**Hand-over after the visit: enclosed pick-and-place case packer**

The customer is a contract packer who still fills cardboard cases by hand at the end of one line. He wants an enclosed machine that makes up the case, loads it from above and closes it for good without tape. We would build about twelve a year, each to order.

**His goods**
- Packs: 195 × 96 × 49 mm, 2 kg, in single file, lengthwise, often pushing on each other.
- Case: 400 × 100 × 150 mm, six packs in two stacks of three. Blanks are flat, one piece with the lid attached, 3 mm board, up to 0.5 kg.
- Other sizes will follow. Change parts are accepted, but settings must be made by hand and be repeatable.

**Targets**
- Four cases a minute, two shifts.
- Blanks are refilled by hand from one end, without opening a door. A short stop is fine, but no oftener than every 25 minutes.
- Floor space 5.7 × 2.0 m and 3.1 m of headroom, not counting a swinging operator's panel or the incoming supplies.
- At most 1,700 kg on his floor.

**Connections**
- Packs arrive at one end, 1,026 mm above the floor. Cases leave at the other, at 920 mm.
- Supply 400 V three-phase, 10 kW. Air at 6 bar.

**Surroundings and rules**
- Dry hall, board dust, wiped down daily with a damp cloth.
- CE marking. Nobody may reach moving parts: ISO 13857 for openings, EN 619 for conveyors. He wants to see the process from outside.

**Price**
- He will pay about €220,000 installed.

**Our means**
- We weld, machine, cut and form sheet, print plastics, wire and assemble. Regular suppliers cover castings, mouldings, extrusions, composites, gears, surface treatment and catalogue automation parts.

**Design reasoning**

**What fifteen seconds must hold**

Four cases a minute gives 15 s a case, and each case needs six picks. If the case moves on in 1.2 s, about 2.3 s remain for each pack. Forming, gluing and closing must run beside the loading. The loads are modest: a 2 kg pack, a 0.5 kg blank and a 12.5 kg full case. The hard parts are the attached lid, which stands in the robot's way, and packs that push.

**The case travels sideways**

Forming, loading and closing stand in a row, 610 mm apart. The case lies across the path, so its 400 mm side faces forward and its lid hinges on the leading wall. A fixed plough can then lay the lid back as the case moves. Lengthwise, its end flaps would face fore and aft, in the way of whatever pushes the case. A rotary table would save length, but packs and cases must pass straight through.

Three 1,080 mm bays hold the stations. The magazine hangs over the infeed, and the glue melter stands on the roof, where there is headroom.

**A robot with its motors under the roof**

I compare a gantry with a delta robot. A gantry's moving beam and carriage would weigh some 30 kg. At 20 m/s² that shakes the frame with 600 N. A delta moves about 4 kg with the pack, or 80 N, so a light frame will do.

The upper arms are 350 mm and the forearms 800 mm. The platform works within 275 mm of the robot's axis. If one arm took the whole load, it would need 4 kg × 30 m/s² × 0.35 m = 42 N m. The actuators give 40 N m continuously and 100 N m at peak, before arm and rotor inertia.

The gripper is cranked by 145 mm so that the rods clear the upright lid. Turning 90° in 0.3 s takes about 4 N m, and the offset pack adds 2 × 20 × 0.145 = 5.8 N m. The wrist servo peaks at 15 N m. Two cups hold 132 N. A sideways 20 m/s² needs about 100 N at a friction of 0.5, so I cap acceleration there.

The robot hangs from a welded triangle under two roof members. Allowing 900 N in all, the member with two of the three feet takes 600 N and sags at most 0.28 mm over 1,490 mm.

**Taking one blank from the stack**

Two belts carry the stack down a 15° slope. About 130 blanks fit, which is 32 minutes at four a minute. The belts slide under 640 N; at a friction of 0.3 that is 190 N, or 4 N m at the pulley. The gearmotor gives 8 N m.

Four cups take the front blank, swing it 76° and carry it up to 714 mm on two profile rails. A 50 mm cylinder swings the arms. Its shortest lever is 64 mm and its weaker stroke gives 990 N, so 63 N m, against less than 10 N m of weight. The carriage, allowed at 60 kg and 3 m/s², needs 180 N. The rack drive gives 560 N.

**Forming, moving, closing**

A plunger pushes the blank through a notch, and the walls fold up. Its 40 mm cylinder pulls back with 630 N against less than 150 N of weight. The top press is built from the same cylinder, rods and shelves.

Lugs on four roller chains move the cases. The sprockets have 32 teeth of 19.05 mm pitch, so one turn is one index. Leading and trailing lugs run on separate chain pairs, so the pocket can be reset for another case. With 100 kg moving at 2.5 m/s² and 180 N of friction, the shaft needs 430 N × 0.097 m = 42 N m. The gearmotor gives 115 N m.

Air-driven tuckers and fixed ploughs fold the end flaps. Hot melt holds them, since tape is ruled out. The tuckers' weaker stroke gives 20 N m, or about 150 N at the blade's tip.

Servos could drive the rams, tuckers and presses, but each has only two useful positions. Cylinders cost less and spare the 10 kW supply, so the price decides for air.

**Packs that push**

A fixed stop presents one pack to the robot. Upstream, a 40 mm cylinder presses on the queue. At 6 bar it would press with 754 N, so it comes down on its own regulator at 0.5 bar, with 63 N. Whether that holds the queue against the belt's drag and his line's push has to be worked out.

Two belts take the closed case away before the trailing lugs swing down. Two full cases drag about 61 N at a friction of 0.25. The motor gives 1.5 N m / 21.5 mm = 70 N, which is a thin margin. It would start them at only about 0.35 m/s², so the gearmotor has to be sized again for starting.

**Twelve a year, wiped daily**

The frame is welded 304 tube, 80 × 80 × 2.5 mm. Bolted aluminium profile would need no welding, but its grooves collect dust. A 4 mm wall would add about 200 kg over some 60 m of tube.

At this volume dies and moulds do not pay. Tube is sawn square where possible, and plates and sheets are laser-cut, deburred on both faces and folded. The seats for the picker's rails are milled, and those for the rams' bushes are bored after welding. The motor housings and the gripper, with its air ways inside, are sintered nylon. Only the robot's cover has a forming tool. Doors are sawn aluminium profile round 5 mm polycarbonate, so the process stays in view.

Drives, cylinders, chains, bearings, guns and controls are bought. Sealed bearings and wiped ball bushes keep out board dust. Open bearings in the infeed's nose roller would let it in, so these are sealed too, in the same size.

**Cables and hoses**

The rams and the traverse have energy chains. Robot cables leave through its top plate. The heated glue hoses are stiff, so I route them from the roof with 220 mm bends.

**Building it and getting back in**

The frame is welded with its beds and brackets. The conveyor shafts are built on the bench and lowered in. Rams, folding gear and infeed follow, then picker, robot and magazine. Melter, cabinets and wiring come next, doors and most guards last.

Six front doors and two behind the robot give access. The tail shaft slides 44 mm to take up chain wear.

**Check against the brief**

The exit's safeguard is not yet in the model that follows, and that holds up release.

- *Rate:* planned moves are 1.93 s a pack, so 6 × 1.93 + 1.2 = 12.8 s, or 4.7 a minute. To be tested, since the 20 m/s² cap allows those times only if the robot runs through its corner points without stopping. Picking singly is what limits it. The moves include no wait for the vacuum, for which 2.3 − 1.93 = 0.37 s is left.
- *Two shifts:* not shown; bearing lives and fatigue are still to be calculated for some 23,000 picks a day.
- *Refill:* met, 32 minutes at the required rate and about 28 at full speed, from the infeed end and through a light curtain instead of a door.
- *Space:* met with the doors shut, 5.12 × 1.78 m and 2.74 m high. Open doors reach some 0.5 m further, which he must be asked to allow.
- *Mass:* estimated at 1,300 to 1,500 kg, under 1,700 kg; to be weighed.
- *Belt heights:* met, 1,026 and 920 mm.
- *Supply:* met. 9.9 kW is installed, but that counts the motors by their shaft power. With their losses, everything at full load at once would pass 10 kW. So the melter heats its tank in turn with the hoses and guns: 9.9 − 2.5 = 7.4 kW leaves 2.6 kW for losses. Even at 70% efficiency the motors' 3.3 kW loses only 3.3 / 0.7 − 3.3 = 1.4 kW, which makes 8.8 kW, but warming up takes longer.
- *Other sizes:* met for settings, open for change parts. There are six hand settings. Without a position counter none could be found again, so each has one behind its handwheel or crank. The lid carrier moves 1 mm a turn, so its counter reads four times the travel. The lugs' pocket and the flap rails are clamped against a gauge block, cut for each case. The plunger and press tools, forming guides, ploughs and closing rails fit only this case; others are yet to be drawn.
- *Wiping down:* met on the outside by the materials and the edges. The steel chains, sprockets and rack inside must be kept dry and oiled. As the laser leaves them, vent and tray edges could cut a hand, so they are deburred with the rest.
- *Safety:* missed at the exit, the rest to be tested. The light curtain stands 412 mm from the cups, so the machine must stop within (412 − 128) / 2,000 = 0.14 s. The exit mouth is about 850 mm from the lugs, but some 195 mm high above the belts. That exceeds the 120 mm opening the distance is meant for, so it needs its own safeguard: a safety light curtain, muted only while a case passes. The safety relay has a fourth input for it. The places of the curtain and its muting sensors have to be worked out, and its distance from the lugs checked against their stopping time. The infeed nip gap is 4 mm. The end guard stops 360 mm above the floor, so the reach beneath it must be checked to ISO 13857. CE marking waits for all this.
- *Price:* not costed. Cylinders in place of servos, one frame tube, shared ram parts and next to no tooling serve it.

Other weak spots: the robot's arms can reach the neighbouring stations, so limits set in the controller confine them. The strength of the welded structure is still to be proven.

design.py (build123d, millimetres) builds the pieces and their assembly, and ends with product, the parts list, where each made piece names the folder of its shop programs. Its other words: bodies: what moves as one, the first standing still; joins: how the copies of a body hold; joints: a tree, each at 0 in the pose drawn; stops: copies that meet at the end of a range; loops: pins that close a linkage; couples: gears, screws, belts and cables; cables: drawn only; order: each copy with the way it comes from, and how far; show: about six seconds of the product at work; bends: pressed aside as the other moves; carries: the load of its use; yearly: how many are made in a year; spec: the ratings, loads, sizes and flows of such a product; drives: what moves each axis; tools: tool points with their payload. Part 1 of 8:

FILE: design.py
"""Robotic top-loading case packer: blank magazine, picker, forming plunger, tuckers, lug conveyor, infeed, delta robot, presses and hot melt.

Sizes are in the machine's own frame: X along it from the magazine, Y from the doors to the rear, Z up from the floor.
"""
import math
from collections import defaultdict
from contextlib import contextmanager

from build123d import *


X, Y, Z = Vector(1, 0, 0), Vector(0, 1, 0), Vector(0, 0, 1)
FLOOR = Rot(0, 0, 90)
SIDES = (-1, 1)
CUT = Mode.SUBTRACT
STAINLESS, ALUMINIUM, EXTRUDED = "stainless steel 304", "aluminium 6061-T6", "aluminium 6063-T6"
BLASTED, ANODISED, BLACK = "stainless steel", "anodised aluminium", "black plastic"

# Screws: coarse pitch, ISO 273 clearance hole, ISO 4762 head and key, ISO 4017 flats and head height
# Those in moving pieces, drives, bearings and take-ups go in with threadlocker, which is listed as no join
PITCH = {3: 0.5, 4: 0.7, 5: 0.8, 6: 1, 8: 1.25, 10: 1.5, 12: 1.75, 14: 2, 16: 2, 20: 2.5}
CLEARANCE = {3: 3.4, 4: 4.5, 5: 5.5, 6: 6.6, 8: 9, 10: 11, 12: 13.5, 14: 16}
CAP_HEAD = {3: (5.5, 2.5), 4: (7, 3), 5: (8.5, 4), 6: (10, 5), 8: (13, 6), 10: (16, 8), 12: (18, 10), 14: (21, 12)}
BUTTON_HEAD = {4: (7.6, 2.5), 6: (10.5, 4)}
HEXAGON = {8: (13, 5.3)}
RIVET_NUT = {4: (6, 12, 6), 6: (9, 16, 7), 8: (11, 17, 7)}  # body, length and plain neck
CAP, BUTTON, BOLT, GRUB = "Cap screw", "Button screw", "Hexagon bolt", "Set screw"
STANDARD = {CAP: "ISO4762", BUTTON: "ISO7380", BOLT: "ISO4017", GRUB: "ISO4026"}

# Sheet and plate, and the chamfers that lead parts in
LEAD_IN, EDGE_BREAK = 0.5, 0.3
SHEET, THICK_SHEET, STRIP, PLATE, THICK_PLATE = 1.5, 3, 5, 10, 12

# Frame
TUBE, FRAME_WALL, TUBE_WALL, HEAVY_WALL, TAPPED_WALL = 80, 2.5, 3, 4, 6
BAY, WIDTH, HEIGHT = 1080, 1650, 2200
LENGTH, OPENING, SPAN = 3 * BAY + TUBE, BAY - TUBE, WIDTH - 2 * TUBE
SILL, WAIST = 380, 850  # tops of the bottom and waist rails
LINTEL = HEIGHT - TUBE
LEG_END, FOOT_PLATE, FOOT_PAD, FOOT_THREAD, FOOT_HEIGHT = 45, 20, 100, 20, 130
JAMB_Y, JAMB_FOOT = 1380, 1150  # the upright that carries the magazine's far side
LIGHT_TUBE, SMALL_TUBE, LIGHT_WALL = 50, 40, 2
STUB_L = 160
TRIM = 6  # a tool's slots let it be set so far either way

# Case path and stations. A blank is trailing wall, bottom, leading wall, lid and lap
PATH_Y, DECK = 770, 920
CASE_LONG, CASE_WIDE, CASE_HIGH, FLAP, LAP, BOARD = 400, 100, 150, 70, 25, 3
PACK_LONG, PACK_WIDE, PACK_HIGH = 195, 96, 49
CHAIN_PITCH, TEETH = 19.05, 32  # ISO 606 12B
INDEX = CHAIN_PITCH * TEETH
FORM_X = 1000
LOAD_X, CLOSE_X = FORM_X + INDEX, FORM_X + 2 * INDEX
ROOF_TIES = {595: 0, 840: 40}  # place along the frame, and the pitch of the front bolts
SLEEVE = 12
RAM_BACK = 85  # from a ram's axis to the middle of its roof bearer

# Magazine: u runs down the feed from its outer face, v up that face from its lower corner
LEAN = 15
MAGAZINE = Pos(-458, 0, 1213) * Rot(0, LEAN, 0)
U, V = Plane(MAGAZINE).x_dir, Plane(MAGAZINE).z_dir
MAG_H, MAG_Y = 850, (85, 1345)
MAG_LUG_T, MAG_LUG_W, MAG_LUG_Z = 20, 100, (1205, 1930)
CRADLE_Y, CRADLE_U, CRADLE_V = (395, 1135), 440, 305
CROSS_BAR_L = CRADLE_Y[1] - CRADLE_Y[0] - SMALL_TUBE
MOUTH_U, BLANK_FOOT, BLANK_TOP, MOUTH_LIP = 385, 80, 605, 6  # the front blank stands on the belts' flat run
CURTAIN_U, CURTAIN_D, CURTAIN_Y, CURTAIN_W = -32, 40, (165, 1350), (120, 60)
GUIDE_ROD, SPINDLE, SPINDLE_LEAD, JOURNAL, HANDWHEEL = 20, 16, 4, 12, 100  # ISO 2904 Tr16 x 4
BUSH_D, BUSH_FLANGE, BUSH_SCREWS, NUT_D, NUT_FLANGE, NUT_SCREWS, FLANGE_T = 32, 54, 43, 26, 48, 37, 8
SIDE_ROD, SIDE_SPINDLE = (150, 763), ((132, 903), (92, 763))
SIDE_GUIDE_Y, SIDE_GUIDE_V, HANGER_U, HANGER_W, GUIDE_TIP = (250, 1280), 240, (150, 90), 40, -125  # the guides stand open; they are wound in to the blank before a run
FINGER_Y, FINGER_ARM_V, FINGER_SLIDE_Y, FINGER_ROD_U, FINGER_SPINDLE_U, FINGER_TOP = 855, 633, 142, 80, 138, 715
SENSOR_ARM_V, SENSOR_DIP, SHEET_TOP, GUIDE_TRAVEL, BACK_U = 755, 30, 720, ((-10, 580), (-400, 0)), (-50, MOUTH_U - 10)
FEED_Y, FEED_PLATE_T, FEED_BELT_W, FEED_BELT_T, FEED_PULLEY = (610, 1010), 8, 16, 3, 40
FEED_NOSE, FEED_DRIVE, FEED_TAIL = (-74, 57), (130, -135), (415, 57)
FEED_RODS_U, FEED_SPINDLE_U, FEED_RODS_V = (60, 292), 118, -210
PULLEY_W, PULLEY_HUB = 20, 32
CROWN = 0.3  # ISO 22: it keeps the flat belts in the middle of their pulleys and idlers
PULLEY_RIM = FEED_PULLEY - 2 * CROWN
SNUB_D, SNUB_ALONG, COUNTER_T, COUNTER_SCREW = 25, 62, 22, 22
FEED_RETURN = (Vector(*FEED_DRIVE) - Vector(*FEED_NOSE)).normalized()
SNUB = tuple(Vector(*FEED_NOSE) + FEED_RETURN * SNUB_ALONG + FEED_RETURN.cross(Z) * ((FEED_PULLEY + SNUB_D) / 2 + FEED_BELT_T))[:2]
FEED_CABLE = (1080, -110)  # its way through the cradle's sheet
SIDE_SPAN, CRADLE_SPAN = MAG_Y[1] - MAG_Y[0] + PLATE, CRADLE_Y[1] - CRADLE_Y[0] + PLATE  # over their bearing plates
IDLER_SECTION, SNUB_SECTION = ([(10.2, 0), (d - 1, 0), (d, 0.5), *land, (d, PULLEY_W - 1), (d - 1, PULLEY_W - 0.5), (10.2, PULLEY_W - 0.5)]
                               for d, land in ((PULLEY_RIM, [(FEED_PULLEY, 6.5), (FEED_PULLEY, 13)]), (SNUB_D, [])))
FEED_PULLEY_SECTION = [(SPINDLE, 0), (PULLEY_RIM - 1, 0), (PULLEY_RIM, 0.5), (FEED_PULLEY, 5.5), (FEED_PULLEY, 12), (PULLEY_RIM, 18), (PULLEY_HUB, 18), (PULLEY_HUB, 31.5), (PULLEY_HUB - 1, 32), (SPINDLE, 32)]
MOTOR_SLEEVE_SECTION = [(SPINDLE, 1), (22, 1), (22, 36.2), (PULLEY_HUB, 36.2), (PULLEY_HUB, 52), (SPINDLE, 52)]

# Lug conveyor
SHAFT, KEY_W, KEY_H, KEY_L, KEY_DEEP = 30, 8, 7, 32, 4  # DIN 6885 A
KEYWAY_TO = SHAFT / 2 + 3.3
BED_W, BED_T, BED_OFF, BED_TOP = 60, 20, 250, WAIST - TUBE
PILLOW_H, PILLOW_BOLTS, PILLOW_FOOT, PILLOW_L, PILLOW_WASHER = 42.9, 121, 17, 165, 2.5  # UCP206, on M14 screws
CHAIN_TAKE_UP, BED_SLOT, BED_JOINT = 44, 15, BAY + TUBE / 2  # the tail shaft slides back by 2 % of the centres
SHAFT_Z, TAIL_X, CENTRES = BED_TOP + PILLOW_H, 850, 3.5 * INDEX
HEAD_X = TAIL_X + CENTRES
TAIL_SLOT_RUN, TAIL_SLOTS = CHAIN_TAKE_UP + 2 * TRIM, [TAIL_X - TUBE / 4 + (s * PILLOW_BOLTS - CHAIN_TAKE_UP) / 2 for s in SIDES]
CHAIN_H, CHAIN_W, CHAIN_IN, ROLLER, TOOTH_W, HUB_L = 16, 15.6, 11.7, 12.07, 11.1, 40
PCD = CHAIN_PITCH / math.sin(math.pi / TEETH)
CHAIN_OFF = {"leading": 60, "trailing": 130}
POCKET, LUG_W, LUG_H, LUG_FOOT, LUG_SCREW, LINK_TOP = CASE_WIDE + 2 * BOARD, 30, 106, 45, 32, 16
LUG_REACH, LUG_FLARE, LUG_LEAD = 163, 6, 32
DECK_OFF, DECK_RAIL_T, DECK_FROM, DECK_TO = 180, 6, 900, 2888
TRACK_W, TRACK_T, TRACK_GAP = 20, 12, 125
RETURN_OFF, RETURN_TOP = 158, SHAFT_Z - PCD / 2 - LINK_TOP - STRIP - 3  # the returning lugs' feet slide on two tracks
RETURN_Z = RETURN_TOP - TRACK_T - SMALL_TUBE / 2
SHAFT_END, DRIVE_END = 275, 335  # from the path's middle to the shafts' ends
DRIVE_TEETH, DRIVE_OFF = 19, 300
TRAY_L, TRAY_H, TRAY_OFF = 902, 198, BED_OFF + BED_W / 2
COVER_W, COVER_H, COVER_D, COVER_SCREWS, COVER_Y = 190, 685, 58, 228, PATH_Y - TRAY_OFF - 3
DRIVE_PCD, DRIVE_CENTRES = CHAIN_PITCH / math.sin(math.pi / DRIVE_TEETH), 36.5 * CHAIN_PITCH
RIDER_W, RIDER_TRAVEL, RIDER_DOWN, RIDER_SCREWS, RIDER_BACK = 24, 56, 64, 40, 18
RIDER_OFF = (DRIVE_PCD + CHAIN_H + RIDER_W) / 2

LUG_KEYS = [s * (CHAIN_OFF["trailing"] + (TOOTH_W - HUB_L) / 2) for s in SIDES]
DRIVE_KEY = DRIVE_END - DRIVE_OFF + (TOOTH_W - HUB_L) / 2
TAIL_KEYS, HEAD_KEYS = [SHAFT_END + y for y in LUG_KEYS], [DRIVE_KEY] + [DRIVE_END + y for y in LUG_KEYS]

# Drive stand
BRIDGE_Y, COLUMN_OFF, COLUMN = 300, 93, 60
GEARBOX_Y, GEARBOX_H, GEARBOX_W = 556, 72, 112
BRIDGE_TOP = SHAFT_Z + DRIVE_CENTRES - GEARBOX_H - THICK_PLATE

# ISO 15552 cylinders by bore: cap width, length less stroke, cap length, screw pitch, collar, its height, rod, its stand-out, its thread, that thread's length
CYLINDER = {32: (47, 94, 28, 32.5, 30, 18, 12, 26, 10, 22), 40: (54, 105, 33, 38, 35, 21, 16, 30, 12, 24), 50: (65, 106, 33, 46.5, 40, 27, 20, 37, 16, 32)}
EYE = {32: (25, 45, 10, 28, 14, 20, 8), 50: (27, 64, 16, 42, 21, 25, 12)}  # ISO 8139: reach of rear and rod eye, pin, eye, its width, the pin's shoulder and thread
SHORT_STROKE = 100
EYE_TO_EYE = {size: sum(EYE[size][:2]) + row[1] + SHORT_STROKE + row[7] for size, row in CYLINDER.items() if size in EYE}
GUIDED_W, GUIDED_H, GUIDED_L, GUIDED_OUT, GUIDED_RODS = 112, 48, 138, 22, 78  # guided cylinder 32 x 100

# Forming plunger and top press
RAM_STROKE, RAM_SHELF_Z, RAM_RODS = 320, (1648, 1960), 200
YOKE_Z = RAM_SHELF_Z[0] - 36
PLUNGER_Z, PRESS_Z = DECK + RAM_STROKE + 4, DECK + CASE_HIGH + RAM_STROKE + 4
LINK, LINK_W, LINK_H, LINKS, CHAIN_BEND, RAM_CHAIN_X = 35, 50, 22, 21, 70, -55  # energy chains
FORMING_Z, FORMING_POST_OFF, LID_Z = 1215, 310, DECK + CASE_HIGH + 2 * BOARD  # the upright lid and lap leave under the forming guides
RIB_W, RIB_H, RIB_SCREWS = 20, 25, (-130, 230)
RIB_OFF, BLANK_AHEAD = FORMING_POST_OFF + (SMALL_TUBE + RIB_W) / 2, 1.5 * CASE_WIDE + CASE_HIGH + LAP
LID_NOSE, LID_KNEE, LID_END, LID_W = (310, 140), 495, INDEX + 25, 44  # the lid plough, from the loading station
BRIDGE_RISE, PRESSER_T, PRESSER_W, PRESSER_OFF, PRESSER_X, PRESSER_TOP = 45, 0.5, 160, 110, -CASE_WIDE / 2, 58
LAP_TIP, LAP_GUN_DIP, LAP_NOZZLES, LAP_NOZZLE_PITCH = (275, 139), 45, 6, 68  # on the lid plough's hanger
FLAP_SPINDLE_X, FLAP_SPINDLE_Z, FLAP_LUG_Y, FLAP_SPAN, FLAP_ROD = 738, 934, 320, 270, -58
FLAP_GUIDE_OFF = CASE_LONG / 2 + FLAP + 5

# Lid carrier: two worm jacks, linked by a toothed belt, climb upright spindles and set the lid plough to the case's height
JACK_X, JACK_Z, JACK, JACK_TRAVEL, JACK_SPINDLE, JACK_RISE = 2365, 1350, (100, 100, 150), (-30, 20), 25, 1
WORM_AT, JACK_PULLEY, CARRIER_X, CARRIER_Z = (28, 10), 56, LOAD_X + 450, JACK_Z - (JACK[2] - LIGHT_TUBE) / 2
BEARER_L = 3 * BAY - CLOSE_X - RAM_BACK - TUBE / 2  # the carrier is welded from the same cut lengths as melter bearer and forming posts
JACK_OFF, CARRIER_OFF = (BEARER_L + JACK[1]) / 2, FORMING_Z - WAIST + (SMALL_TUBE + PLATE) / 2

# Tuckers, ploughs, guns and side presses
TABLE_TOP, CLOSING_OFF, SPACERS_X = WAIST + THICK_PLATE, CASE_LONG / 2 + 2 * BOARD + 2 + STRIP / 2, (2110, 2850)
SPACER_L = CLOSING_OFF - DECK_OFF - (STRIP + DECK_RAIL_T) / 2
TUCKER_X, TUCKER_OFF, TUCKER_CRANK, TUCKER_BLADE, TUCKER_HUB = 1285, 335, 70, 130, 35
TUCKER_THROW = polar(TUCKER_CRANK, 45)[0]
TUCKER_ANCHOR = TUCKER_OFF + TUCKER_THROW + EYE_TO_EYE[32]
PIVOT_L, PLOUGH_Z, GUN_OFF, BEADS = 60, DECK + FLAP + 10, 330, 20
TRAY_GUN_X, TRAY_GUN_Z, GUN_X = 1400, DECK + 48, 2015  # the guns for the bottom's flaps, and for the lid's
FLAP_RAIL, FLAP_RAIL_Z, FLAP_RAIL_X, FLAP_RAIL_LEAD, FLAP_RAIL_BEND, FLAP_RAIL_ROLL = 10, DECK + 52, (LOAD_X - 25, CLOSE_X - 80), 125, 40, 50
FLAP_RAIL_OFF, CROSS_SHAFTS_X, CROSS_SHAFT_L = CASE_LONG / 2 + 2 * BOARD + FLAP_RAIL / 2, (LOAD_X + 30, LOAD_X + 310), 170
FLAP_RAIL_PATH = [(FLAP_RAIL_X[1] - FLAP_RAIL_X[0], 0, 0), (0, 0, 0), (*polar(FLAP_RAIL_LEAD, 180 - FLAP_RAIL_BEND), 0)]
PRESS_OFF, PEDESTAL, PEDESTAL_L = CASE_LONG / 2 + SHORT_STROKE + 3, 100, 120
PEDESTAL_OFF = PRESS_OFF + PLATE + GUIDED_OUT + GUIDED_L / 2

# Take-away belts and exit tunnel
EXIT_X, EXIT_Z = (DECK_TO + 27, 4000), DECK - FEED_BELT_T - FEED_PULLEY / 2
EXIT_RAIL_T, EXIT_RAIL_H, EXIT_OUT = 15, 65, CLOSING_OFF - STRIP / 2
EXIT_IN, EXIT_SHAFT_L = EXIT_OUT - EXIT_RAIL_T, 2 * EXIT_OUT + 54
TUNNEL_X, TUNNEL_OFF, TUNNEL_TOP, PAN_H = (LENGTH + 4, 4060), 272, 1115, 50  # ISO 13857: its mouth is 850 from the lugs

# Infeed
INFEED_Y, INFEED_W, INFEED_TOP, INFEED_UNDER, INFEED_GUIDE = 1300, 230, 1026, 950, 1074
NOSE_X, INFEED_FROM, INFEED_END, ROLLER_D, BELT_T = -1025, -975, 1765, 55, 2.5
ROLLER_Z = INFEED_TOP - BELT_T - ROLLER_D / 2
INFEED_FEET_X = (TUBE / 2, BAY + TUBE / 2)
NOSE_L, BEARING_SEAT, BEARING_JOURNAL = INFEED_W - 4, 23.99, 12.01  # M7 and m5 for bearing 6901
NOSE_SECTION = [(25, 0), (ROLLER_D - 1, 0), (ROLLER_D, 0.5), (ROLLER_D, NOSE_L - 0.5), (ROLLER_D - 1, NOSE_L), (25, NOSE_L),
                (BEARING_SEAT, NOSE_L - 0.5), (BEARING_SEAT, NOSE_L - 6), (20, NOSE_L - 6), (20, 6), (BEARING_SEAT, 6), (BEARING_SEAT, 0.5)]
AXLE_END = [(0, 0), (JOURNAL - 2 * LEAD_IN, 0), (BEARING_JOURNAL, LEAD_IN), (BEARING_JOURNAL, 13), (15, 13)]
AXLE_SECTION = AXLE_END + [(d, INFEED_W + 2 * STRIP - z) for d, z in AXLE_END[::-1]]
TAKE_UP_L, TAKE_UP_BOLTS, INFEED_SHAFT, INFEED_GEAR_W = 210, (95, 170), 20, 78

NIP_BLOCK, NIP_GAP = (15, 50), 4  # EN 619
INFEED_COVER_X, INFEED_COVER_TOP = (-450, 750), INFEED_TOP + PACK_HIGH + 10

LANE_Y, LANE_X, LANE_Z, LANE_TABS = 1241, (800, 1150, LOAD_X + PACK_LONG / 2), INFEED_TOP + 22, (1000, 1690)  # the packs run lengthwise along the near side to the stop

BRAKE_X, BRAKE_BLOCK, BRAKE_LEAN, BRAKE_NECK, BRAKE_PAD = 25, 1735, 5, 34, (40, 30)
BRAKE = Pos(BRAKE_X, LANE_Y, BRAKE_BLOCK) * Rot(0, -BRAKE_LEAN, 0)
BRAKE_L = BRAKE_NECK + PLATE + CYLINDER[40][1] + RAM_STROKE
BRAKE_STROKE = round((BRAKE_BLOCK - INFEED_TOP - polar(BRAKE_PAD[0] / 2, BRAKE_LEAN)[1]) / polar(1, BRAKE_LEAN)[0] - BRAKE_L - CYLINDER[40][7] - BRAKE_PAD[1], 1)  # down to the empty belt
BRAKE_AT = (BRAKE_X + (BRAKE_BLOCK - INFEED_COVER_TOP) * math.tan(math.radians(BRAKE_LEAN)), LANE_Y)
RECEIVER_AT, RECEIVER_D, RECEIVER_L = (12, 1305), 66, 475

# Picker
BEAM_TOP, RAIL_Y, TRAVERSE, OVERTRAVEL = 1540, (TUBE + LIGHT_TUBE / 2, JAMB_Y), 714, 6
SEAT_W, SEAT_CUT, SHIM, LEDGE_L, LEDGE_HOLE = 63, 0.5, 2, 80, 13  # seats are milled, and the beams are levelled on packing washers
BEAM_Z = BEAM_TOP + SEAT_CUT - LIGHT_TUBE / 2
FIXING = 120  # two holes that hold a carriage table on the mill: their pitch, and their distance from the rail
RUNNER_X, RUNNER_L, RUNNER_H, RAIL_H = (195, 285), 78, 30, 17.5  # size 20 profile rail
CARRIAGE_X, CARRIAGE_L, CARRIAGE_Z = sum(RUNNER_X) / 2, 180, BEAM_TOP + RUNNER_H - SEAT_CUT
RAIL_L = RUNNER_X[1] - RUNNER_X[0] + RUNNER_L + TRAVERSE + 2 * OVERTRAVEL
RUN = 580  # how far the carriage stands from the magazine
TRAVERSE_ENDS = (-RUN - OVERTRAVEL, TRAVERSE - RUN + OVERTRAVEL)
RACK, RACK_MODULE, PINION, RACK_L = 20, 2, 40, 800
PINION_Y = RAIL_Y[0] + LIGHT_TUBE / 2 + RACK - RACK_MODULE + PINION / 2
HANGER_OFF, ARM_OFF, ARM, ARM_L, CUPS_V, PICKER_HUB = 390, 95, 25, 365, (170, 370), 50
CUP_H, CUP_STEM, CUP_PRESS = 43, 60, 5  # the bellows are pressed so far against the front blank
PIVOT_U, PIVOT_V, SWING, PICKER_CRANK = MOUTH_U - CUP_PRESS + CUP_H + CUP_STEM + ARM / 2, 20, 76, 81
CRANK_U, CRANK_V = polar(PICKER_CRANK, SWING / 2 + LEAN)
CRANK_DROP, CRANK_THROW = polar(PICKER_CRANK, SWING / 2)
PIVOT_X, _, PIVOT_Z = (MAGAZINE * Pos(PIVOT_U, 0, PIVOT_V)).position
CRANK_END = HANGER_OFF + THICK_PLATE + 48  # from the path's middle to the shaft's end
PICKER_KEYS = [HUB_L / 2 + 3, CRANK_END - ARM_OFF, CRANK_END + ARM_OFF]
TIE, SLIDE_W, SLIDE_TOP, SLIDE_BOLTS, HANGER_BAR = (160, 660), 56, 380, (255, 350), (285, 330)  # from the shaft: along the machine, and up
BEARING_BOLTS, STRUT_W, STRUT_ENDS = 117, 40, ((52, 305), (CRANK_THROW + EYE_TO_EYE[50], -CRANK_DROP))
CHAIN_Y, CHAIN_Z, CHAIN_ENDS, CHAIN_LOOP = 440, 1540, (385, PIVOT_X + RUN), 680  # the level energy chain: its lower run, its fixed and moving end, the middle of its bend
CHAIN_ARM_Z = CHAIN_Z + 2 * CHAIN_BEND - (LINK_H + ARM) / 2
G_QUARTER, G_QUARTER_PITCH, G_QUARTER_CORE = 13.16, 1.337, 11.8  # ISO 228 G1/4

# Delta robot. Its own frame lies on its axis at the height of the shoulders, x along an upper arm; an arm's dip counts down from level
ROBOT_AT, ROBOT_TURN = (1660, 860, 1810), 15
ROBOT, THIRDS = Pos(*ROBOT_AT) * Rot(0, 0, ROBOT_TURN), [Rot(0, 0, turn) for turn in (0, 120, 240)]
SHOULDER_R, UPPER_ARM, FOREARM, WRIST_R, ROD_SPACING = 200, 350, 800, 55, 100
DIP_RANGE, PARKED = (-40, 50), (1575, 885, 1265)  # PARKED: the middle of the platform
BASE_FACES, BASE_CORNER, BASE_FLOOR, BASE_TOP, BASE_WALL, BASE_DRAFT, BASE_EDGE = (295, 345), 90, 43, 160, 3, 3, 10
SCOOP_R, SCOOP_Y, SCOOP_Z, SCOOP_RISE, SCOOP_EDGE = 83, -36, 28, 45, 7
BRACKET_Y, BRACKET_R, ROBOT_DECK_SCREWS = 53, 72, 95
SERVO_Y, SERVO_SPIGOT, SERVO_FLANGE, SERVO_SCREWS, SERVO_D, SERVO_L = BRACKET_Y + THICK_PLATE, 90, 118, 109, 92, 150
OUTPUT_Y, OUTPUT_D, OUTPUT_PILOT, OUTPUT_SCREWS = BRACKET_Y - 1, 63, 31.5, 50  # ISO 9409-1-50-7-M6
TURN_D, TURN_L, TURN_FLANGE, TURN_SCREWS, TURN_SHAFT = 64, 92, 88, 78, 14
PLUG_R, PLUG_TURNS = 50, (40, 160, 280)  # where the arm servos' cables leave the base
HOOD_WALL, HOOD_L, HOOD_END = 3, 190, 62
HUB_D, HUB_W, HUB_RECESS, HUB_SEAT, STUB_D, HUB_CAP_L = 80, 70, (62, 11), 30, 25, 58
ARM_D, ARM_BORE, ARM_ENDS, ARM_GLUED, STUB_END, ARM_PIN = 50, 46, 50, 50, 18, 14
BALL, BALL_OUT, ROD_D, ROD_ENDS = 18, 20, 14, 24
ARM_PIN_L = ROD_SPACING - 2 * BALL_OUT
YOKE_D, YOKE_BACK, YOKE_HUB, CROSS_PIN, UPPER_JOINT, LOWER_JOINT = 32, 21, 22, 6, -30, 76
SLEEVE_D, SLEEVE_L, SLEEVE_COLLARS, SPLINE, SPLINE_L = 25, 350, (65, 235), 14, 365
WRIST_D, WRIST_SEAT, WRIST_SCREWS, TOOL_FACE, TOOL_SCREWS = 44, 42, 58, -14, 31.5  # ISO 9409-1-31.5-4-M5
GRIPPER_REACH, GRIPPER_T, GRIPPER_HUB, GRIPPER_CUPS, AIR_WAY = 145, 18, 23, 100, 6  # it is cranked, so that the forearms clear the upright lid
TOOL_DROP = GRIPPER_T + CUP_STEM + CUP_H - TOOL_FACE
GRIPPER_PORTS = [(GRIPPER_REACH, s * GRIPPER_CUPS / 2, -GRIPPER_T) for s in SIDES]
CRADLE_R, CRADLE_FEET, ROBOT_FOOT = 170, 300, 35  # the white triangle that the robot hangs from: its inner circle, and its feet
CRADLE_Z, ROBOT_BEARERS = ROBOT_AT[2] + BASE_TOP + ROBOT_FOOT + TUBE / 2, (-2 * CRADLE_R + 15, CRADLE_R - 7.5)
HUB_SECTION = [(0, -HUB_W / 2), (HUB_D - 8, -HUB_W / 2), (HUB_D, 4 - HUB_W / 2), (HUB_D, HUB_W / 2 - 4), (OUTPUT_D, HUB_W / 2 + 4), (OUTPUT_D, OUTPUT_Y),
               (OUTPUT_PILOT - 0.03, OUTPUT_Y), (OUTPUT_PILOT - 0.03, OUTPUT_Y + 2.5), (OUTPUT_PILOT - 1.03, OUTPUT_Y + 3), (0, OUTPUT_Y + 3)]
ARM_END_SECTION = [(0, -ARM_ENDS - ARM_GLUED), (ARM_BORE - 2.2, -ARM_ENDS - ARM_GLUED), (ARM_BORE - 0.2, 1 - ARM_ENDS - ARM_GLUED), (ARM_BORE - 0.2, -ARM_ENDS), (ARM_D, -ARM_ENDS),
                   (ARM_D, -HUB_SEAT), (STUB_D - 0.1, -HUB_SEAT), (STUB_D - 0.1, STUB_END - 1), (STUB_D - 2.1, STUB_END), (0, STUB_END)]
CONTROLLER_AT, CONTROLLER_SIZE = (1910, 140), (380, 110, 300)
CONTROLLER_BACK = CONTROLLER_AT[1] + CONTROLLER_SIZE[1] / 2

# Pendant
ARM_TUBE, ARM_WALL, ARM_BEND, ARM_REACH, ARM_SWUNG, ARM_TOP = 48.3, 3.2, 140, 450, 216, 2475
SWIVEL_D, SWIVEL_H, SOCKET_D, SOCKET_H = 80, 52, 64, 50
BOX_W, BOX_H, BOX_D, BOX_TOP, BOX_OFF = 355, 280, 160, 1613, -80
ARM_RISE = ARM_TOP - HEIGHT - SWIVEL_H
ARM_PATH = [(0, 0, 0), (0, 0, ARM_RISE), (ARM_REACH, 0, ARM_RISE), (ARM_REACH, 0, BOX_TOP - HEIGHT)]
BUTTON_HOLE, BUTTON_X, BUTTON_Z = 22.3, (-105, -42), (90, 33, -22)  # IEC 60947-5-1
EMERGENCY_STOP = "emergency stop, latching mushroom head, 22 mm: with a yellow collar for a panel, or in a yellow IP65 box with two NC contacts"
PANEL_AT, PANEL_W, PANEL_H, PANEL_T = (90, 24), 132, 166, 7
DOOR_D, DOOR_GAP, LOCK_IN, LOCK_HOLE, LIP = 16, 4, 50, 20, 24  # the enclosures' doors
SEAL, SEAL_LAND = 6, 8.5  # an 8 mm foam seal as it is squeezed, and the rim that it lies on
LOCK_GRIP, PIN_IN = DOOR_D + SEAL + SHEET, (12, 8)

# Roof
MELTER_X, MELTER_Y, MELTER_W, MELTER_D, MELTER_H, MELTER_BASE, MELTER_PLATE, HOOD_H = 2670, 20, 580, 330, 290, 40, 8, 200
MELTER = "hot melt unit, 3.6 l tank, air piston pump, 400 V 3600 W, with thermostat, thermal fuse and a load control that heats the tank in turn with the hoses and guns"
BEACON_Y, BEACON_POLE, BEACON_D = 130, 233, 60
DUCT, DUCT_X, REAR_DUCT, REAR_DUCT_X = 60, (170, 2235), (150, 130), (90, 3000)
END_DUCT_X, END_DUCT_Y = 125, (100, 1400)
DUCT_SCREWS = (440, 900)  # along a top rail
ROOF_VALVE_Y, VALVE_Y, VALVE_PLATE_Z, AIR_Z = 1070, 1425, 2000, 1130
DIN_RAIL, DIN_HIGH, DIN_L, GEAR_PLATE = 35, 7.5, 500, 20  # EN 60715
CONTROL_GEAR = {"Power supply": (70, 125, 120), "Controller": (250, 100, 75), "Safety relay": (45, 100, 115), "Terminals": (96, 60, 48)}
POWER_GEAR = {"Breakers": (198, 90, 70), "Contactors": (90, 85, 95), "Conveyor inverter": (72, 145, 130), "Infeed inverter": (72, 145, 130)}
GEAR = CONTROL_GEAR | POWER_GEAR
GLAND, GLAND_BORE, GLAND_Y, GLAND_Z = 25, 18, (110, 160, 210), 150
FILTER, FILTER_CUT, FILTER_OUT, FILTER_COLLAR, FILTER_Y, FAN_T = 148, 124, 16, 5, GLAND_Y[1], 25  # air enters a cabinet through its floor and leaves between its glands
EARTH_AT, EARTH_LUG, STUD_FLANGE = (90, -110), 20, 2

# Doors, hatches and guards
PROFILE, PROFILE_WALL, PROFILE_CORE, SLOT, SLOT_DEEP = 40, 2.5, 11, 8, 10
PANE, PANE_LAP, GASKET_LIP, GAP = 5, 8, 4, 4
LEAF_W, LEAF_H = (OPENING - 3 * GAP) / 2, LINTEL - WAIST - 2 * GAP
HINGE_IN, HINGE_H, HINGE_LEAF, HINGE_T, HINGE_OUT, HINGE_SCREWS = 64, 48, 34, 8, 9, 28
HANDLE_PITCH, HANDLE_OUT, HANDLE_SEAT, HANDLE_Z, MAGNET_T = 140, 45, 18, (1485, 1348), 15
CABINET_W, CABINET_H, CABINET_D = 596, WAIST - TUBE - SILL - 1, 260
HATCH_H, SMALL_HATCH, WIDE_HATCH = WAIST - TUBE - SILL - 2 * GAP, OPENING - CABINET_W - 2 * GAP, OPENING - 2 * GAP
TAB, TAB_HOLE = 40, 18
GUARD_OUT, GUARD_FOOT = 125, 360
GUARD_Y = (70, 317, 1250, 1630)  # middles of the end guard's uprights
GUARD_TOP = (1088, 795, 930)  # of its three lights
GUARD_W = [b - a - PROFILE for a, b in zip(GUARD_Y, GUARD_Y[1:])]
GUARD_H = [top - GUARD_FOOT - 2 * PROFILE for top in GUARD_TOP]
RETURN_W, RETURN_STEP = GUARD_OUT - 2 * PROFILE, 10  # the returns' rails are set in, so that the corner screws pass each other
GUARD_LAP, GUARD_SCREW, WASHER_T = 36, 18, 1.6  # fixed guards lap over the frame
JAMB_LIGHT, JAMB_PANE_Z = WIDTH - 1.5 * TUBE - JAMB_Y, (WAIST + GAP, VALVE_PLATE_Z - GAP)
EXIT_W, EXIT_H, TRANSOM_TOP = 500, 260, 1410
EXIT_PANEL = (SPAN - 3 * GAP) / 2, LINTEL - TRANSOM_TOP - 2 * GAP
VENT, VENT_PITCH, VENTS, VENT_Y, VENT_Z = (6, 40), 20, 8, 250, (1070, 1130)  # the exit skirt's slots: size, pitch, number in a row, middle and rows
MESH_HOLE, MESH_Z = 8, range(1235, 1320, 16)  # and its perforated field
ISOLATOR_AT = (300, 690)

# Cables and hoses
# The ties that hold them to the frame, and their ferrules and plugs, are left off
POWER, SIGNAL, AIR, LOOM, EARTH = "black rubber", "light grey plastic", "#2a8fd0 plastic", "white plastic", "#8fb82a plastic"
DROP_Y, DROPS_X, DUCT_Z = WIDTH - TUBE - 35, (1185, 1730, 2400), HEIGHT + DUCT / 2  # where cables leave the rear duct
HOSE, HOSE_BEND, COIL_R, COIL_PITCH, GROMMET_Y, END_DROP_Y = 38, 220, 20, 28, 1500, 200
GROMMET = {"Grommet": 20, "Large grommet": 60}  # their holes


# ---------------------------------------------------------------- Features

def at(x=0, y=0, z=0, way=Z, side=None):
    """A place whose z axis points along way and whose x axis along side."""
    return Plane((x, y, z), x_dir=side or (Y if abs(way.X) > 0.99 else X), z_dir=way).location


def polar(radius, angle):
    return radius * math.cos(math.radians(angle)), radius * math.sin(math.radians(angle))


def grid(dx, dy, z=0, way=Z):
    """Four places on the corners of a rectangle, or two if one of its sides is nought."""
    return [at(x, y, z, way) for x in sorted({-dx / 2, dx / 2}) for y in sorted({-dy / 2, dy / 2})]


def block(x0, x1, y0, y1, z0, z1, mode=Mode.ADD, r=0):
    """A box between those faces, its upright edges rounded by r."""
    extrude(Plane.XY.offset(z0) * rectangle(x0, x1, y0, y1, r), z1 - z0, dir=Z, mode=mode)


def boss(d, z0, z1, *places, mode=Mode.ADD):
    """A cylinder along the z axis of each place."""
    with Locations(*[place * Pos(0, 0, (z0 + z1) / 2) for place in places or [Pos()]]):
        Cylinder(d / 2, z1 - z0, mode=mode)


def hexagon(flats, z0, z1, place=Pos(), mode=Mode.ADD):
    extrude(place * Pos(0, 0, z0) * outline([polar(flats / math.sqrt(3), 60 * k) for k in range(6)]), z1 - z0, mode=mode)


def rounded_path(corners, radii, close):
    """The lines and arcs through corners, each rounded by its radius."""
    ends, edges = [], []
    for k, (p, r) in enumerate(zip(corners, radii)):
        if not r:
            ends.append((p, p, None))
            continue
        a, b = (corners[k - 1] - p).normalized(), (corners[(k + 1) % len(corners)] - p).normalized()
        half = math.radians(a.get_angle(b)) / 2
        ends.append((p + a * r / math.tan(half), p + b * r / math.tan(half), p + (a + b).normalized() * (r / math.sin(half) - r)))
    for k, (first, last, crown) in enumerate(ends):
        onward = ends[(k + 1) % len(ends)][0]
        if crown is not None:
            edges.append(Edge.make_three_point_arc(first, crown, last))
        if (close or k + 1 < len(ends)) and (onward - last).length > 1e-6:
            edges.append(Edge.make_line(last, onward))
    return Wire(edges)


def outline(points):
    """A sketch through corners (x, y) or (x, y, radius)."""
    if sum(a[0] * b[1] - a[1] * b[0] for a, b in zip(points, points[1:] + points[:1])) < 0:
        points = points[::-1]
    return Face(rounded_path([Vector(*p[:2]) for p in points], [p[2] if len(p) > 2 else 0 for p in points], True))


def rectangle(x0, x1, y0, y1, r=0):
    return outline([(x0, y0, r), (x1, y0, r), (x1, y1, r), (x0, y1, r)])


def flat(w, h, r=0):
    return rectangle(-w / 2, w / 2, -h / 2, h / 2, r)


def box_section(w, h, wall):
    return Face(flat(w, h, wall + 1).outer_wire(), [flat(w - 2 * wall, h - 2 * wall, 1).outer_wire()])


def turned(points, mode=Mode.ADD):
    """Revolves a half section of (diameter, z) or (diameter, z, radius) corners about z."""
    revolve(Plane.XZ * outline([(p[0] / 2, *p[1:]) for p in points]), Axis.Z, mode=mode)


def round_bar(d, length):
    """A shaft or rod with both ends chamfered."""
    c = LEAD_IN
    turned([(0, 0), (d - 2 * c, 0), (d, c), (d, length - c), (d - 2 * c, length), (0, length)])


def band(points, t, radii):
    """A strip t thick to the left of a line of corners, bent at each to that inside radius."""
    line = [Vector(*p) for p in points]
    ways = [(b - a).normalized() for a, b in zip(line, line[1:])]
    right, left = [], []
    for p, a, b, r in zip(line, ways[:1] + ways, ways + ways[-1:], [0, *radii, 0]):
        q, turns_left = p + Z.cross(a + b) * t / (1 + a.dot(b)), a.cross(b).Z > 0
        right.append((p.X, p.Y, r and r + t * turns_left))
        left.append((q.X, q.Y, r and r + t * (not turns_left)))
    return outline(right + left[::-1])


def folded(points, t, width, plane=Plane.XZ):
    """Sheet folded along a line of corners; the metal lies to the left of that line."""
    radius = t if t < 3 else 1.5 * t
    extrude(plane * band(points, t, [radius] * (len(points) - 2)), width / 2, both=True)


def wrap(centres, r):
    """The outline drawn taut round equal wheels, given counter-clockwise."""
    hubs = [Vector(*c) for c in centres]
    outs = [(b - a).normalized().cross(Z) * r for a, b in zip(hubs, hubs[1:] + hubs[:1])]
    edges = []
    for k, hub in enumerate(hubs):
        crown = (outs[k] - outs[k - 1]).normalized().cross(Z) * r
        edges += [Edge.make_three_point_arc(hub + outs[k - 1], hub + crown, hub + outs[k]), Edge.make_line(hub + outs[k], hubs[(k + 1) % len(hubs)] + outs[k])]
    return Wire(edges)


def belt_loop(centres, inside, t):
    return Face(wrap(centres, inside / 2 + t), [wrap(centres, inside / 2)])


def trim_slots(d, t, *places):
    """Slots for screws of that size, along the x axis of each place."""
    for place in places:
        extrude(place * Face(wrap([(s * TRIM, 0) for s in SIDES], 0.6 * d)), t, both=True, mode=CUT)


def bore(place, d, depth, kind="drill", pitch=None):
    """A hole into the work along -z of place: "drill", "flat" (flat-bottomed), "sink" (countersunk), "ream", "pocket" or "window" (milled, blind or through), "line" (bored H7, in line, after welding), or "tap" with its deeper core hole."""
    pitch = (pitch or PITCH[d]) if kind == "tap" else 0
    core, floor = round(d - pitch + 0.01, 1) if pitch else d, depth + 2 * pitch
    step = [(core, -depth), (core, -floor)] if pitch else []
    mouth = [(d + 2 * LEAD_IN, 0), (d, -LEAD_IN)] if kind in ("sink", "ream") else [(d, 0)]
    half = [(0, 0), *mouth, (d, -depth), *step, (0, -floor - 0.3 * core * (kind not in ("flat", "pocket")))]
    add(Solid.revolve(Plane.XZ * outline([(w / 2, z) for w, z in half]), 360, Axis.Z).moved(place), mode=CUT)


def flat_faces(sheet, axis=Axis.Z):
    faces = sheet.faces().filter_by(axis).sort_by(axis)
    return faces[0], faces[-1]


def break_edges(sheet, axis=Axis.Z):
    """Takes the cut edge off a flat sheet's outline, or off the ends of a channel that lies along axis, where a hand meets it."""
    chamfer([edge for side in flat_faces(sheet, axis) for edge in side.outer_wire().edges()], EDGE_BREAK)


def milled_seat(place, length):
    """A flat that a face mill takes off the face at place, along its x axis."""
    extrude(place * flat(length + 2, SEAT_W), -SEAT_CUT, mode=CUT)


def screw_holes(name):
    """The holes that the layout's screws, pins and cables ask of a piece."""
    for (spot, way, *sizes) in HOLES[name]:
        bore(Plane(spot, z_dir=way).location, *sizes)


# ---------------------------------------------------------------- The layout's records

PLACES, HOLES, BODIES = defaultdict(list), defaultdict(list), defaultdict(list, frame=[])
SCREWS, PLACE_OF, BODY_OF, STEPS_OF = {}, {}, {}, {}
JOINS, JOINTS, STOPS, LOOPS, COUPLES, DRIVES, CABLES, ORDER = [], [], [], [], [], [], [], [[]]


def spot(place):
    """A place or point of the machine, as it lies on the floor."""
    place = place if isinstance(place, Location) else Pos(*place)
    return [round(v, 3) + 0 for v in (FLOOR * place).position]


def heading(way):
    return [round(v, 6) + 0 for v in (FLOOR * Pos(*way)).position]


def axis_of(place):
    return Plane(place).z_dir


def copy_of(name, place, body="frame"):
    PLACES[name].append(place)
    copy = f"{name}-{len(PLACES[name])}"
    PLACE_OF[copy], BODY_OF[copy], STEPS_OF[copy] = place, body, ORDER[-1]
    BODIES[body].append(copy)
    return copy


def step(names, way):
    """One step of assembly. way: the move that takes the copies out again, a list of such moves, or how they are made up in place."""
    if isinstance(way, str):
        ORDER[-1].append({"put": names, "in_place": way})
    elif isinstance(way, list):
        ORDER[-1].append({"put": names, "path": [heading(move) for move in way]})
    else:
        ORDER[-1].append({"put": names, "from": heading(way.normalized()), "travel": round(way.length)})


def put(name, place, way, body="frame", **joins):
    """Fits one copy, and joins it: weld=[copies], clamp=[copies] and so on."""
    copy = copy_of(name, place, body)
    step([copy], way)
    JOINS.extend([copy, other, kind] for kind, others in joins.items() for other in others)
    return copy


def unit(place, way, *parts):
    """Fits the parts of one bought unit together; each is a name, or a name and its body."""
    names = [copy_of(part, place) if isinstance(part, str) else copy_of(part[0], place, part[1]) for part in parts]
    step(names, way)
    return names


@contextmanager
def aside(name, way):
    """Builds a group on the bench, then fits it."""
    ORDER.append([])
    yield
    steps = ORDER.pop()
    ORDER[-1].append({"group": name, "steps": steps})
    step(["@" + name], way)


def hole(copy, place, *sizes):
    own = PLACE_OF[copy].inverse() * place
    entry = (tuple(round(v, 4) + 0 for v in own.position), tuple(round(v, 7) + 0 for v in axis_of(own)), *sizes)
    holes = HOLES[copy.rpartition("-")[0]]
    if entry not in holes:
        holes.append(entry)


def rivet_nuts(d, places, wall):
    """Sets rivet nuts flush in a tube or sheet, as soon as that is in place."""
    nuts = [copy_of(f"Rivet nut M{d}", place, BODY_OF[wall]) for place in places]
    for nut, place in zip(nuts, places):
        hole(wall, place, RIVET_NUT[d][0], STRIP + 1, "sink")
        JOINS.append([nut, wall, "crimp"])
    step(nuts, axis_of(places[0]) * 25)
    steps = STEPS_OF[wall]
    steps.insert(next(k + 1 for k, done in enumerate(steps) if wall in done.get("put", ())), ORDER[-1].pop())


def screws(kind, d, length, places, through, into, sunk=0, grip=0, then=None, thin=False, draw=None, tapped=None, drawn=False):
    """Screws whose heads bear at places, with clearance holes, counterbores sunk so deep, and tapped holes that begin grip under the heads.
    draw: how far they come out, if less than their length. then: a further move that takes them clear. thin: the wall takes rivet nuts in place of tapped holes.
    tapped: the depth of holes that are tapped further than the screws ask. drawn: the piece has its tapped holes already."""
    name, names = f"{kind} M{d}x{length}", []
    SCREWS[name] = {"bought": f"{STANDARD[kind]} M{d}x{length}", "material": "stainless steel A2", "finish": BLASTED}
    mouths = [place * Pos(0, 0, -grip) for place in places]
    if thin:
        rivet_nuts(d, mouths, into)
    for place, mouth in zip(places, mouths):
        for copy in through:
            hole(copy, place, CLEARANCE[d], length)
        if sunk:
            hole(through[0], place * Pos(0, 0, sunk), CAP_HEAD[d][0] + 1, sunk, "flat")
        if not (thin or drawn):
            hole(into, mouth, d, tapped or length - grip + 2 * PITCH[d], "tap")
        names.append(copy_of(name, place, BODY_OF[into]))
    out = axis_of(places[0]) * (draw or length + sunk + 10)
    step(names, [out, then] if then else out)
    return names


def joint(name, kind, on, place, span=None, **more):
    """A hinge about, or a slide along, the z axis of place; it moves the body of its own name."""
    JOINTS.append({"name": name, "type": kind, "on": on, "moves": name, "at": spot(place), "axis": heading(axis_of(place)), **({"range": list(span)} if span else {}), **more})


def drive(name, by, rated, peak, speed, **more):
    DRIVES.append({"joint": name, "by": by, "rated": rated, "peak": peak, "speed": speed, **more})


def thread(male, d, pitch, start, end):
    return {"male": male, "d": d, "pitch": pitch, "from": list(start), "to": list(end)}


def made(name, material=STAINLESS, finish=BLASTED, **more):
    return name, {"folder": name.lower().replace(" ", "_").replace("-", "_"), "material": material, "finish": finish, **more}


def bought(name, sold_as, material, finish, grams, threads=(), **more):
    tapped = [thread(False, d, PITCH[d], p, Vector(p) - Vector(way) * depth) for p, way, d, depth, *kind in HOLES[name] if kind == ["tap"]]
    threads = [*threads, *tapped]
    return name, {"bought": sold_as, "material": material, "finish": finish, "grams": grams, **({"threads": threads} if threads else {}), **more}


def copies(name, piece):
    return [FLOOR * place * piece for place in PLACES[name]]


# ---------------------------------------------------------------- Screws

def shank(d, length):
    return [(d, 0), (d, 0.6 - length), (d - 1.2, -length), (0, -length)]


def make_cap_screw(d, length):  # ISO 4762
    head, key = CAP_HEAD[d]
    with BuildPart() as piece:
        turned([(0, d), (0.9 * head, d), (head, 0.9 * d), (head, 0), *shank(d, length)])
        hexagon(key, 0.45 * d, d, mode=CUT)
    return piece.part


def make_button_screw(d, length):  # ISO 7380
    head, key = BUTTON_HEAD[d]
    with BuildPart() as piece:
        turned([(0, 0.55 * d), (0.5 * head, 0.55 * d), (0.9 * head, 0.22 * d), (head, 0), *shank(d, length)])
        hexagon(key, 0.2 * d, d, mode=CUT)
    return piece.part


def make_hexagon_bolt(d, length):  # ISO 4017
    with BuildPart() as piece:
        turned([(0, 0), *shank(d, length)])
        hexagon(HEXAGON[d][0], 0, HEXAGON[d][1])
    return piece.part


def make_set_screw(d, length):  # ISO 4026
    with BuildPart() as piece:
        turned([(0, 0), *shank(d, length)])
        hexagon(d / 2, -0.4 * length, 0, mode=CUT)
    return piece.part


def rivet_nut(d):
    """The collar that its neck folds to behind the wall is left off"""
    body, length, neck = RIVET_NUT[d]
    turned([(body - 1.6, 0), (body + 2 * LEAD_IN, 0), (body, -LEAD_IN), (body, -length), (d, -length), (d, -neck), (body - 1.6, -neck)])


def rivet_thread(d):
    _, length, neck = RIVET_NUT[d]
    return [thread(False, d, PITCH[d], (0, 0, -neck), (0, 0, -length))]


def make_rivet_nut_m4():
    with BuildPart() as piece:
        rivet_nut(4)
    return piece.part


def make_rivet_nut_m6():
    with BuildPart() as piece:
        rivet_nut(6)
    return piece.part


def make_rivet_nut_m8():
    with BuildPart() as piece:
        rivet_nut(8)
    return piece.part


# ---------------------------------------------------------------- Frame

def make_corner_post():
    with BuildPart() as piece:
        extrude(box_section(TUBE, TUBE, FRAME_WALL), HEIGHT - THICK_SHEET - LEG_END - FOOT_PLATE)
        screw_holes("Corner post")
    return piece.part


def make_beam_post():
    with BuildPart() as piece:
        extrude(box_section(TUBE, TUBE, FRAME_WALL), HEIGHT - THICK_SHEET - LEG_END - FOOT_PLATE)
        screw_holes("Beam post")
    return piece.part


def make_door_post():
    with BuildPart() as piece:
        extrude(box_section(TUBE, TUBE, FRAME_WALL), HEIGHT - THICK_SHEET - LEG_END - FOOT_PLATE)
        screw_holes("Door post")
    return piece.part

def make_exit_post():
    with BuildPart() as piece:
        extrude(box_section(TUBE, TUBE, FRAME_WALL), HEIGHT - THICK_SHEET - LEG_END - FOOT_PLATE)
        screw_holes("Exit post")
    return piece.part


def make_rear_post():
    with BuildPart() as piece:
        extrude(box_section(TUBE, TUBE, FRAME_WALL), HEIGHT - THICK_SHEET - LEG_END - FOOT_PLATE)
        screw_holes("Rear post")
    return piece.part


def make_rear_door_post():
    with BuildPart() as piece:
        extrude(box_section(TUBE, TUBE, FRAME_WALL), HEIGHT - THICK_SHEET - LEG_END - FOOT_PLATE)
        screw_holes("Rear door post")
    return piece.part


def make_rear_corner_post():
    with BuildPart() as piece:
        extrude(box_section(TUBE, TUBE, FRAME_WALL), HEIGHT - THICK_SHEET - LEG_END - FOOT_PLATE)
        screw_holes("Rear corner post")
    return piece.part


def make_rear_exit_post():
    with BuildPart() as piece:
        extrude(box_section(TUBE, TUBE, FRAME_WALL), HEIGHT - THICK_SHEET - LEG_END - FOOT_PLATE)
        screw_holes("Rear exit post")
    return piece.part


def make_long_rail():
    with BuildPart() as piece:
        extrude(box_section(TUBE, TUBE, FRAME_WALL), OPENING)
    return piece.part


def make_front_tie_rail():
    with BuildPart() as piece:
        extrude(box_section(TUBE, TUBE, FRAME_WALL), OPENING)
        screw_holes("Front tie rail")
    return piece.part


def make_rear_tie_rail():
    with BuildPart() as piece:
        extrude(box_section(TUBE, TUBE, FRAME_WALL), OPENING)
        screw_holes("Rear tie rail")
    return piece.part


def make_door_head_rail():
    with BuildPart() as piece:
        extrude(box_section(TUBE, TUBE, FRAME_WALL), OPENING)
        screw_holes("Door head rail")
    return piece.part


def make_cross_member():
    with BuildPart() as piece:
        extrude(box_section(TUBE, TUBE, FRAME_WALL), SPAN)
    return piece.part


def make_head_cross_member():
    with BuildPart() as piece:
        extrude(box_section(TUBE, TUBE, FRAME_WALL), SPAN)
        screw_holes("Head cross member")
    return piece.part


def make_roof_tie():
    with BuildPart() as piece:
        extrude(flat(15, 60), SPAN)
        screw_holes("Roof tie")
    return piece.part


def make_bolt_sleeve():  # keeps a through-bolt from crushing the tube
    with BuildPart() as piece:
        turned([(CLEARANCE[8], 0), (SLEEVE, 0), (SLEEVE, TUBE), (CLEARANCE[8], TUBE)])
    return piece.part


def make_jamb():
    with BuildPart() as piece:
        extrude(box_section(TUBE, TUBE, FRAME_WALL), LINTEL - JAMB_FOOT)
        screw_holes("Jamb")
    return piece.part


def make_jamb_tie():
    with BuildPart() as piece:
        extrude(box_section(TUBE, TUBE, FRAME_WALL), WIDTH - 1.5 * TUBE - JAMB_Y)
    return piece.part


def make_foot_plate():
    with BuildPart() as piece:
        extrude(flat(TUBE, TUBE, FRAME_WALL + 1), FOOT_PLATE)
        bore(at(z=FOOT_PLATE), FOOT_THREAD, FOOT_PLATE, "tap")
    return piece.part


def make_post_cap():
    with BuildPart() as piece:
        extrude(flat(TUBE, TUBE, FRAME_WALL + 1), THICK_SHEET)
    return piece.part


def make_pendant_cap():
    with BuildPart() as piece:
        extrude(flat(TUBE, TUBE, FRAME_WALL + 1), THICK_SHEET)
        screw_holes("Pendant cap")
    return piece.part


def make_levelling_foot():
    with BuildPart() as piece:
        turned([(0, 0), (FOOT_PAD, 0), (FOOT_PAD, 9, 5), (40, 22), (FOOT_THREAD, 22), (FOOT_THREAD, FOOT_HEIGHT), (0, FOOT_HEIGHT)])
        hexagon(24, 22, 32)
    return piece.part


def make_foot_nut():
    with BuildPart() as piece:
        hexagon(30, 0, 10)
        boss(FOOT_THREAD, 0, 10, mode=CUT)
    return piece.part


# ---------------------------------------------------------------- Lug conveyor

def keyed_shaft(length, keys):
    """Bright bar with a keyway at each distance in keys."""
    round_bar(SHAFT, length)
    for z in keys:
        extrude(at(SHAFT / 2 - KEY_DEEP, 0, z, X, Z) * Face(wrap([(s * (KEY_L - KEY_W) / 2, 0) for s in SIDES], KEY_W / 2)), KEY_H, dir=X, mode=CUT)


def keyed_bore(z0, z1):
    boss(SHAFT, z0, z1, mode=CUT)
    block(0, KEYWAY_TO, -KEY_W / 2, KEY_W / 2, z0, z1, CUT)


def sprocket(teeth, keyed=True):
    r, turn = CHAIN_PITCH / 2 / math.sin(math.pi / teeth), 360 / teeth
    flank = [(r - ROLLER / 2 - 0.1, 0.17), (r - 1, 0.35), (r + 5, 0.44)]
    tooth = flank + [(radius, 1 - part) for radius, part in flank[::-1]]
    extrude(outline([polar(radius, (k + part) * turn) for k in range(teeth) for radius, part in tooth]), TOOTH_W / 2, both=True)
    boss(70, 0, HUB_L - TOOTH_W / 2)
    if keyed:
        keyed_bore(-TOOTH_W, HUB_L)


def roller_chain(centres, pcd):
    """A closed chain: its inner plates as two bands, and the rollers of its straight runs."""
    for z in (-CHAIN_W / 2, CHAIN_IN / 2):
        extrude(Pos(0, 0, z) * belt_loop([(0, 0), (centres, 0)], pcd - CHAIN_H, CHAIN_H), (CHAIN_W - CHAIN_IN) / 2, dir=Z)
    boss(ROLLER, -CHAIN_IN / 2, CHAIN_IN / 2, *[Pos(k * CHAIN_PITCH, s * pcd / 2) for s in SIDES for k in range(3, round(centres / CHAIN_PITCH) - 2)])


def lug_plate(off):
    """Two lugs with flared tips on one foot, which spans a pair of chains and reaches out to the return tracks."""
    folded([(LUG_FOOT, STRIP), (STRIP, STRIP), (STRIP, LUG_H - LUG_LEAD), (STRIP + LUG_FLARE, LUG_H - 1)], STRIP, 2 * off + LUG_W)
    block(-1, LUG_FOOT, LUG_W / 2 - off, off - LUG_W / 2, 40, LUG_H + 1, CUT)
    block(LUG_FOOT - 25, LUG_FOOT, -LUG_REACH, LUG_REACH, 0, STRIP, r=3)


def lug_tray():
    """Guards the returning lugs from below."""
    folded([(TRAY_OFF, 0), (TRAY_OFF, -TRAY_H), (-TRAY_OFF, -TRAY_H), (-TRAY_OFF, 0)], SHEET, TRAY_L, Plane.YZ)


def make_bed_beam():
    with BuildPart() as piece:
        extrude(flat(BED_W, BED_T), LENGTH - TUBE / 4 - BED_JOINT)
        screw_holes("Bed beam")
    return piece.part


def make_tail_beam():  # slotted for the tail bearing's screws
    with BuildPart() as piece:
        extrude(flat(BED_W, BED_T), BED_JOINT - TUBE / 4)
        for z in TAIL_SLOTS:
            extrude(at(z=z, way=Y, side=Z) * Face(wrap([(s * TAIL_SLOT_RUN / 2, 0) for s in SIDES], BED_SLOT / 2)), BED_T, both=True, mode=CUT)
        screw_holes("Tail beam")
    return piece.part


def make_nut_bar():
    with BuildPart() as piece:
        extrude(flat(30, 15), PILLOW_BOLTS + 30)
        screw_holes("Nut bar")
    return piece.part


def make_bearing_washer():
    with BuildPart() as piece:
        turned([(15, 0), (28, 0), (28, PILLOW_WASHER), (15, PILLOW_WASHER)])
    return piece.part


def make_deck_rail():
    with BuildPart() as piece:
        extrude(flat(DECK_RAIL_T, DECK - WAIST), DECK_TO - DECK_FROM)
        screw_holes("Deck rail")
    return piece.part


def make_proximity_switch():
    with BuildPart() as piece:
        block(-15, 15, -60, 0, 0, 30, r=2)
        boss(12, 60, 70, at(z=15, way=-Y))
        screw_holes("Proximity switch")
    return piece.part


def make_rider_plate():
    with BuildPart() as piece:
        block(-RIDER_OFF - 20, RIDER_OFF + 20, -RIDER_DOWN - 40, 0, 0, PLATE)
        for s in SIDES:
            for y in (-RIDER_DOWN - RIDER_SCREWS / 2, -RIDER_DOWN + RIDER_SCREWS / 2):
                extrude(Face(wrap([(s * (RIDER_OFF - RIDER_TRAVEL), y), (s * RIDER_OFF, y)], CLEARANCE[8] / 2)), PLATE, both=True, mode=CUT)
    return piece.part


def make_chain_rider():
    with BuildPart() as piece:
        extrude(outline([(-RIDER_W / 2, -14, 30), (0, -38, 5), (RIDER_W / 2, -38), (RIDER_W / 2, 38), (0, 38, 5), (-RIDER_W / 2, 14, 30)]), RIDER_BACK + 10)
        screw_holes("Chain rider")
    return piece.part


def make_rail_spacer():
    with BuildPart() as piece:
        boss(25, 0, SPACER_L)
        screw_holes("Rail spacer")
    return piece.part


def make_track_bearer():
    with BuildPart() as piece:
        extrude(box_section(TRACK_W, SMALL_TUBE, LIGHT_WALL), CENTRES - 2 * TRACK_GAP)
        screw_holes("Track bearer")
    return piece.part


def make_chain_track():
    with BuildPart() as piece:
        extrude(flat(TRACK_W, TRACK_T), CENTRES / 2 - TRACK_GAP)
        screw_holes("Chain track")
    return piece.part


def make_tapped_block():
    with BuildPart() as piece:
        extrude(flat(15, 30), 30)
        screw_holes("Tapped block")
    return piece.part


def make_bridge_column():
    with BuildPart() as piece:
        extrude(box_section(COLUMN, COLUMN, TUBE_WALL), BRIDGE_TOP - WAIST)
    return piece.part


def make_motor_shelf():
    with BuildPart() as piece:
        block(-128, 128, BRIDGE_Y - 40 - GEARBOX_Y, GEARBOX_W / 2, 0, THICK_PLATE, r=8)
        block(-78, 78, PATH_Y - DRIVE_OFF - GEARBOX_Y - 18, PATH_Y - DRIVE_OFF - GEARBOX_Y + 18, 0, THICK_PLATE, CUT, r=8)
        screw_holes("Motor shelf")
    return piece.part


def make_tail_shaft():
    with BuildPart() as piece:
        keyed_shaft(2 * SHAFT_END, TAIL_KEYS)
    return piece.part


def make_head_shaft():
    with BuildPart() as piece:
        keyed_shaft(DRIVE_END + SHAFT_END, HEAD_KEYS)
    return piece.part


def make_key():
    with BuildPart() as piece:
        extrude(Face(wrap([(s * (KEY_L - KEY_W) / 2, 0) for s in SIDES], KEY_W / 2)), KEY_H, dir=Z)
    return piece.part


def make_lug_sprocket():
    with BuildPart() as piece:
        sprocket(TEETH)
        screw_holes("Lug sprocket")
    return piece.part


def make_phasing_sprocket():  # its slit hub is turned on the shaft to set the pocket
    with BuildPart() as piece:
        sprocket(TEETH, keyed=False)
        boss(SHAFT, -TOOTH_W, HUB_L, mode=CUT)
        block(-36, 0, -1, 1, TOOTH_W, HUB_L, CUT)
        screw_holes("Phasing sprocket")
    return piece.part


def make_drive_sprocket():
    with BuildPart() as piece:
        sprocket(DRIVE_TEETH)
        screw_holes("Drive sprocket")
    return piece.part


def make_lug_chain():
    with BuildPart() as piece:
        roller_chain(CENTRES, PCD)
    return piece.part
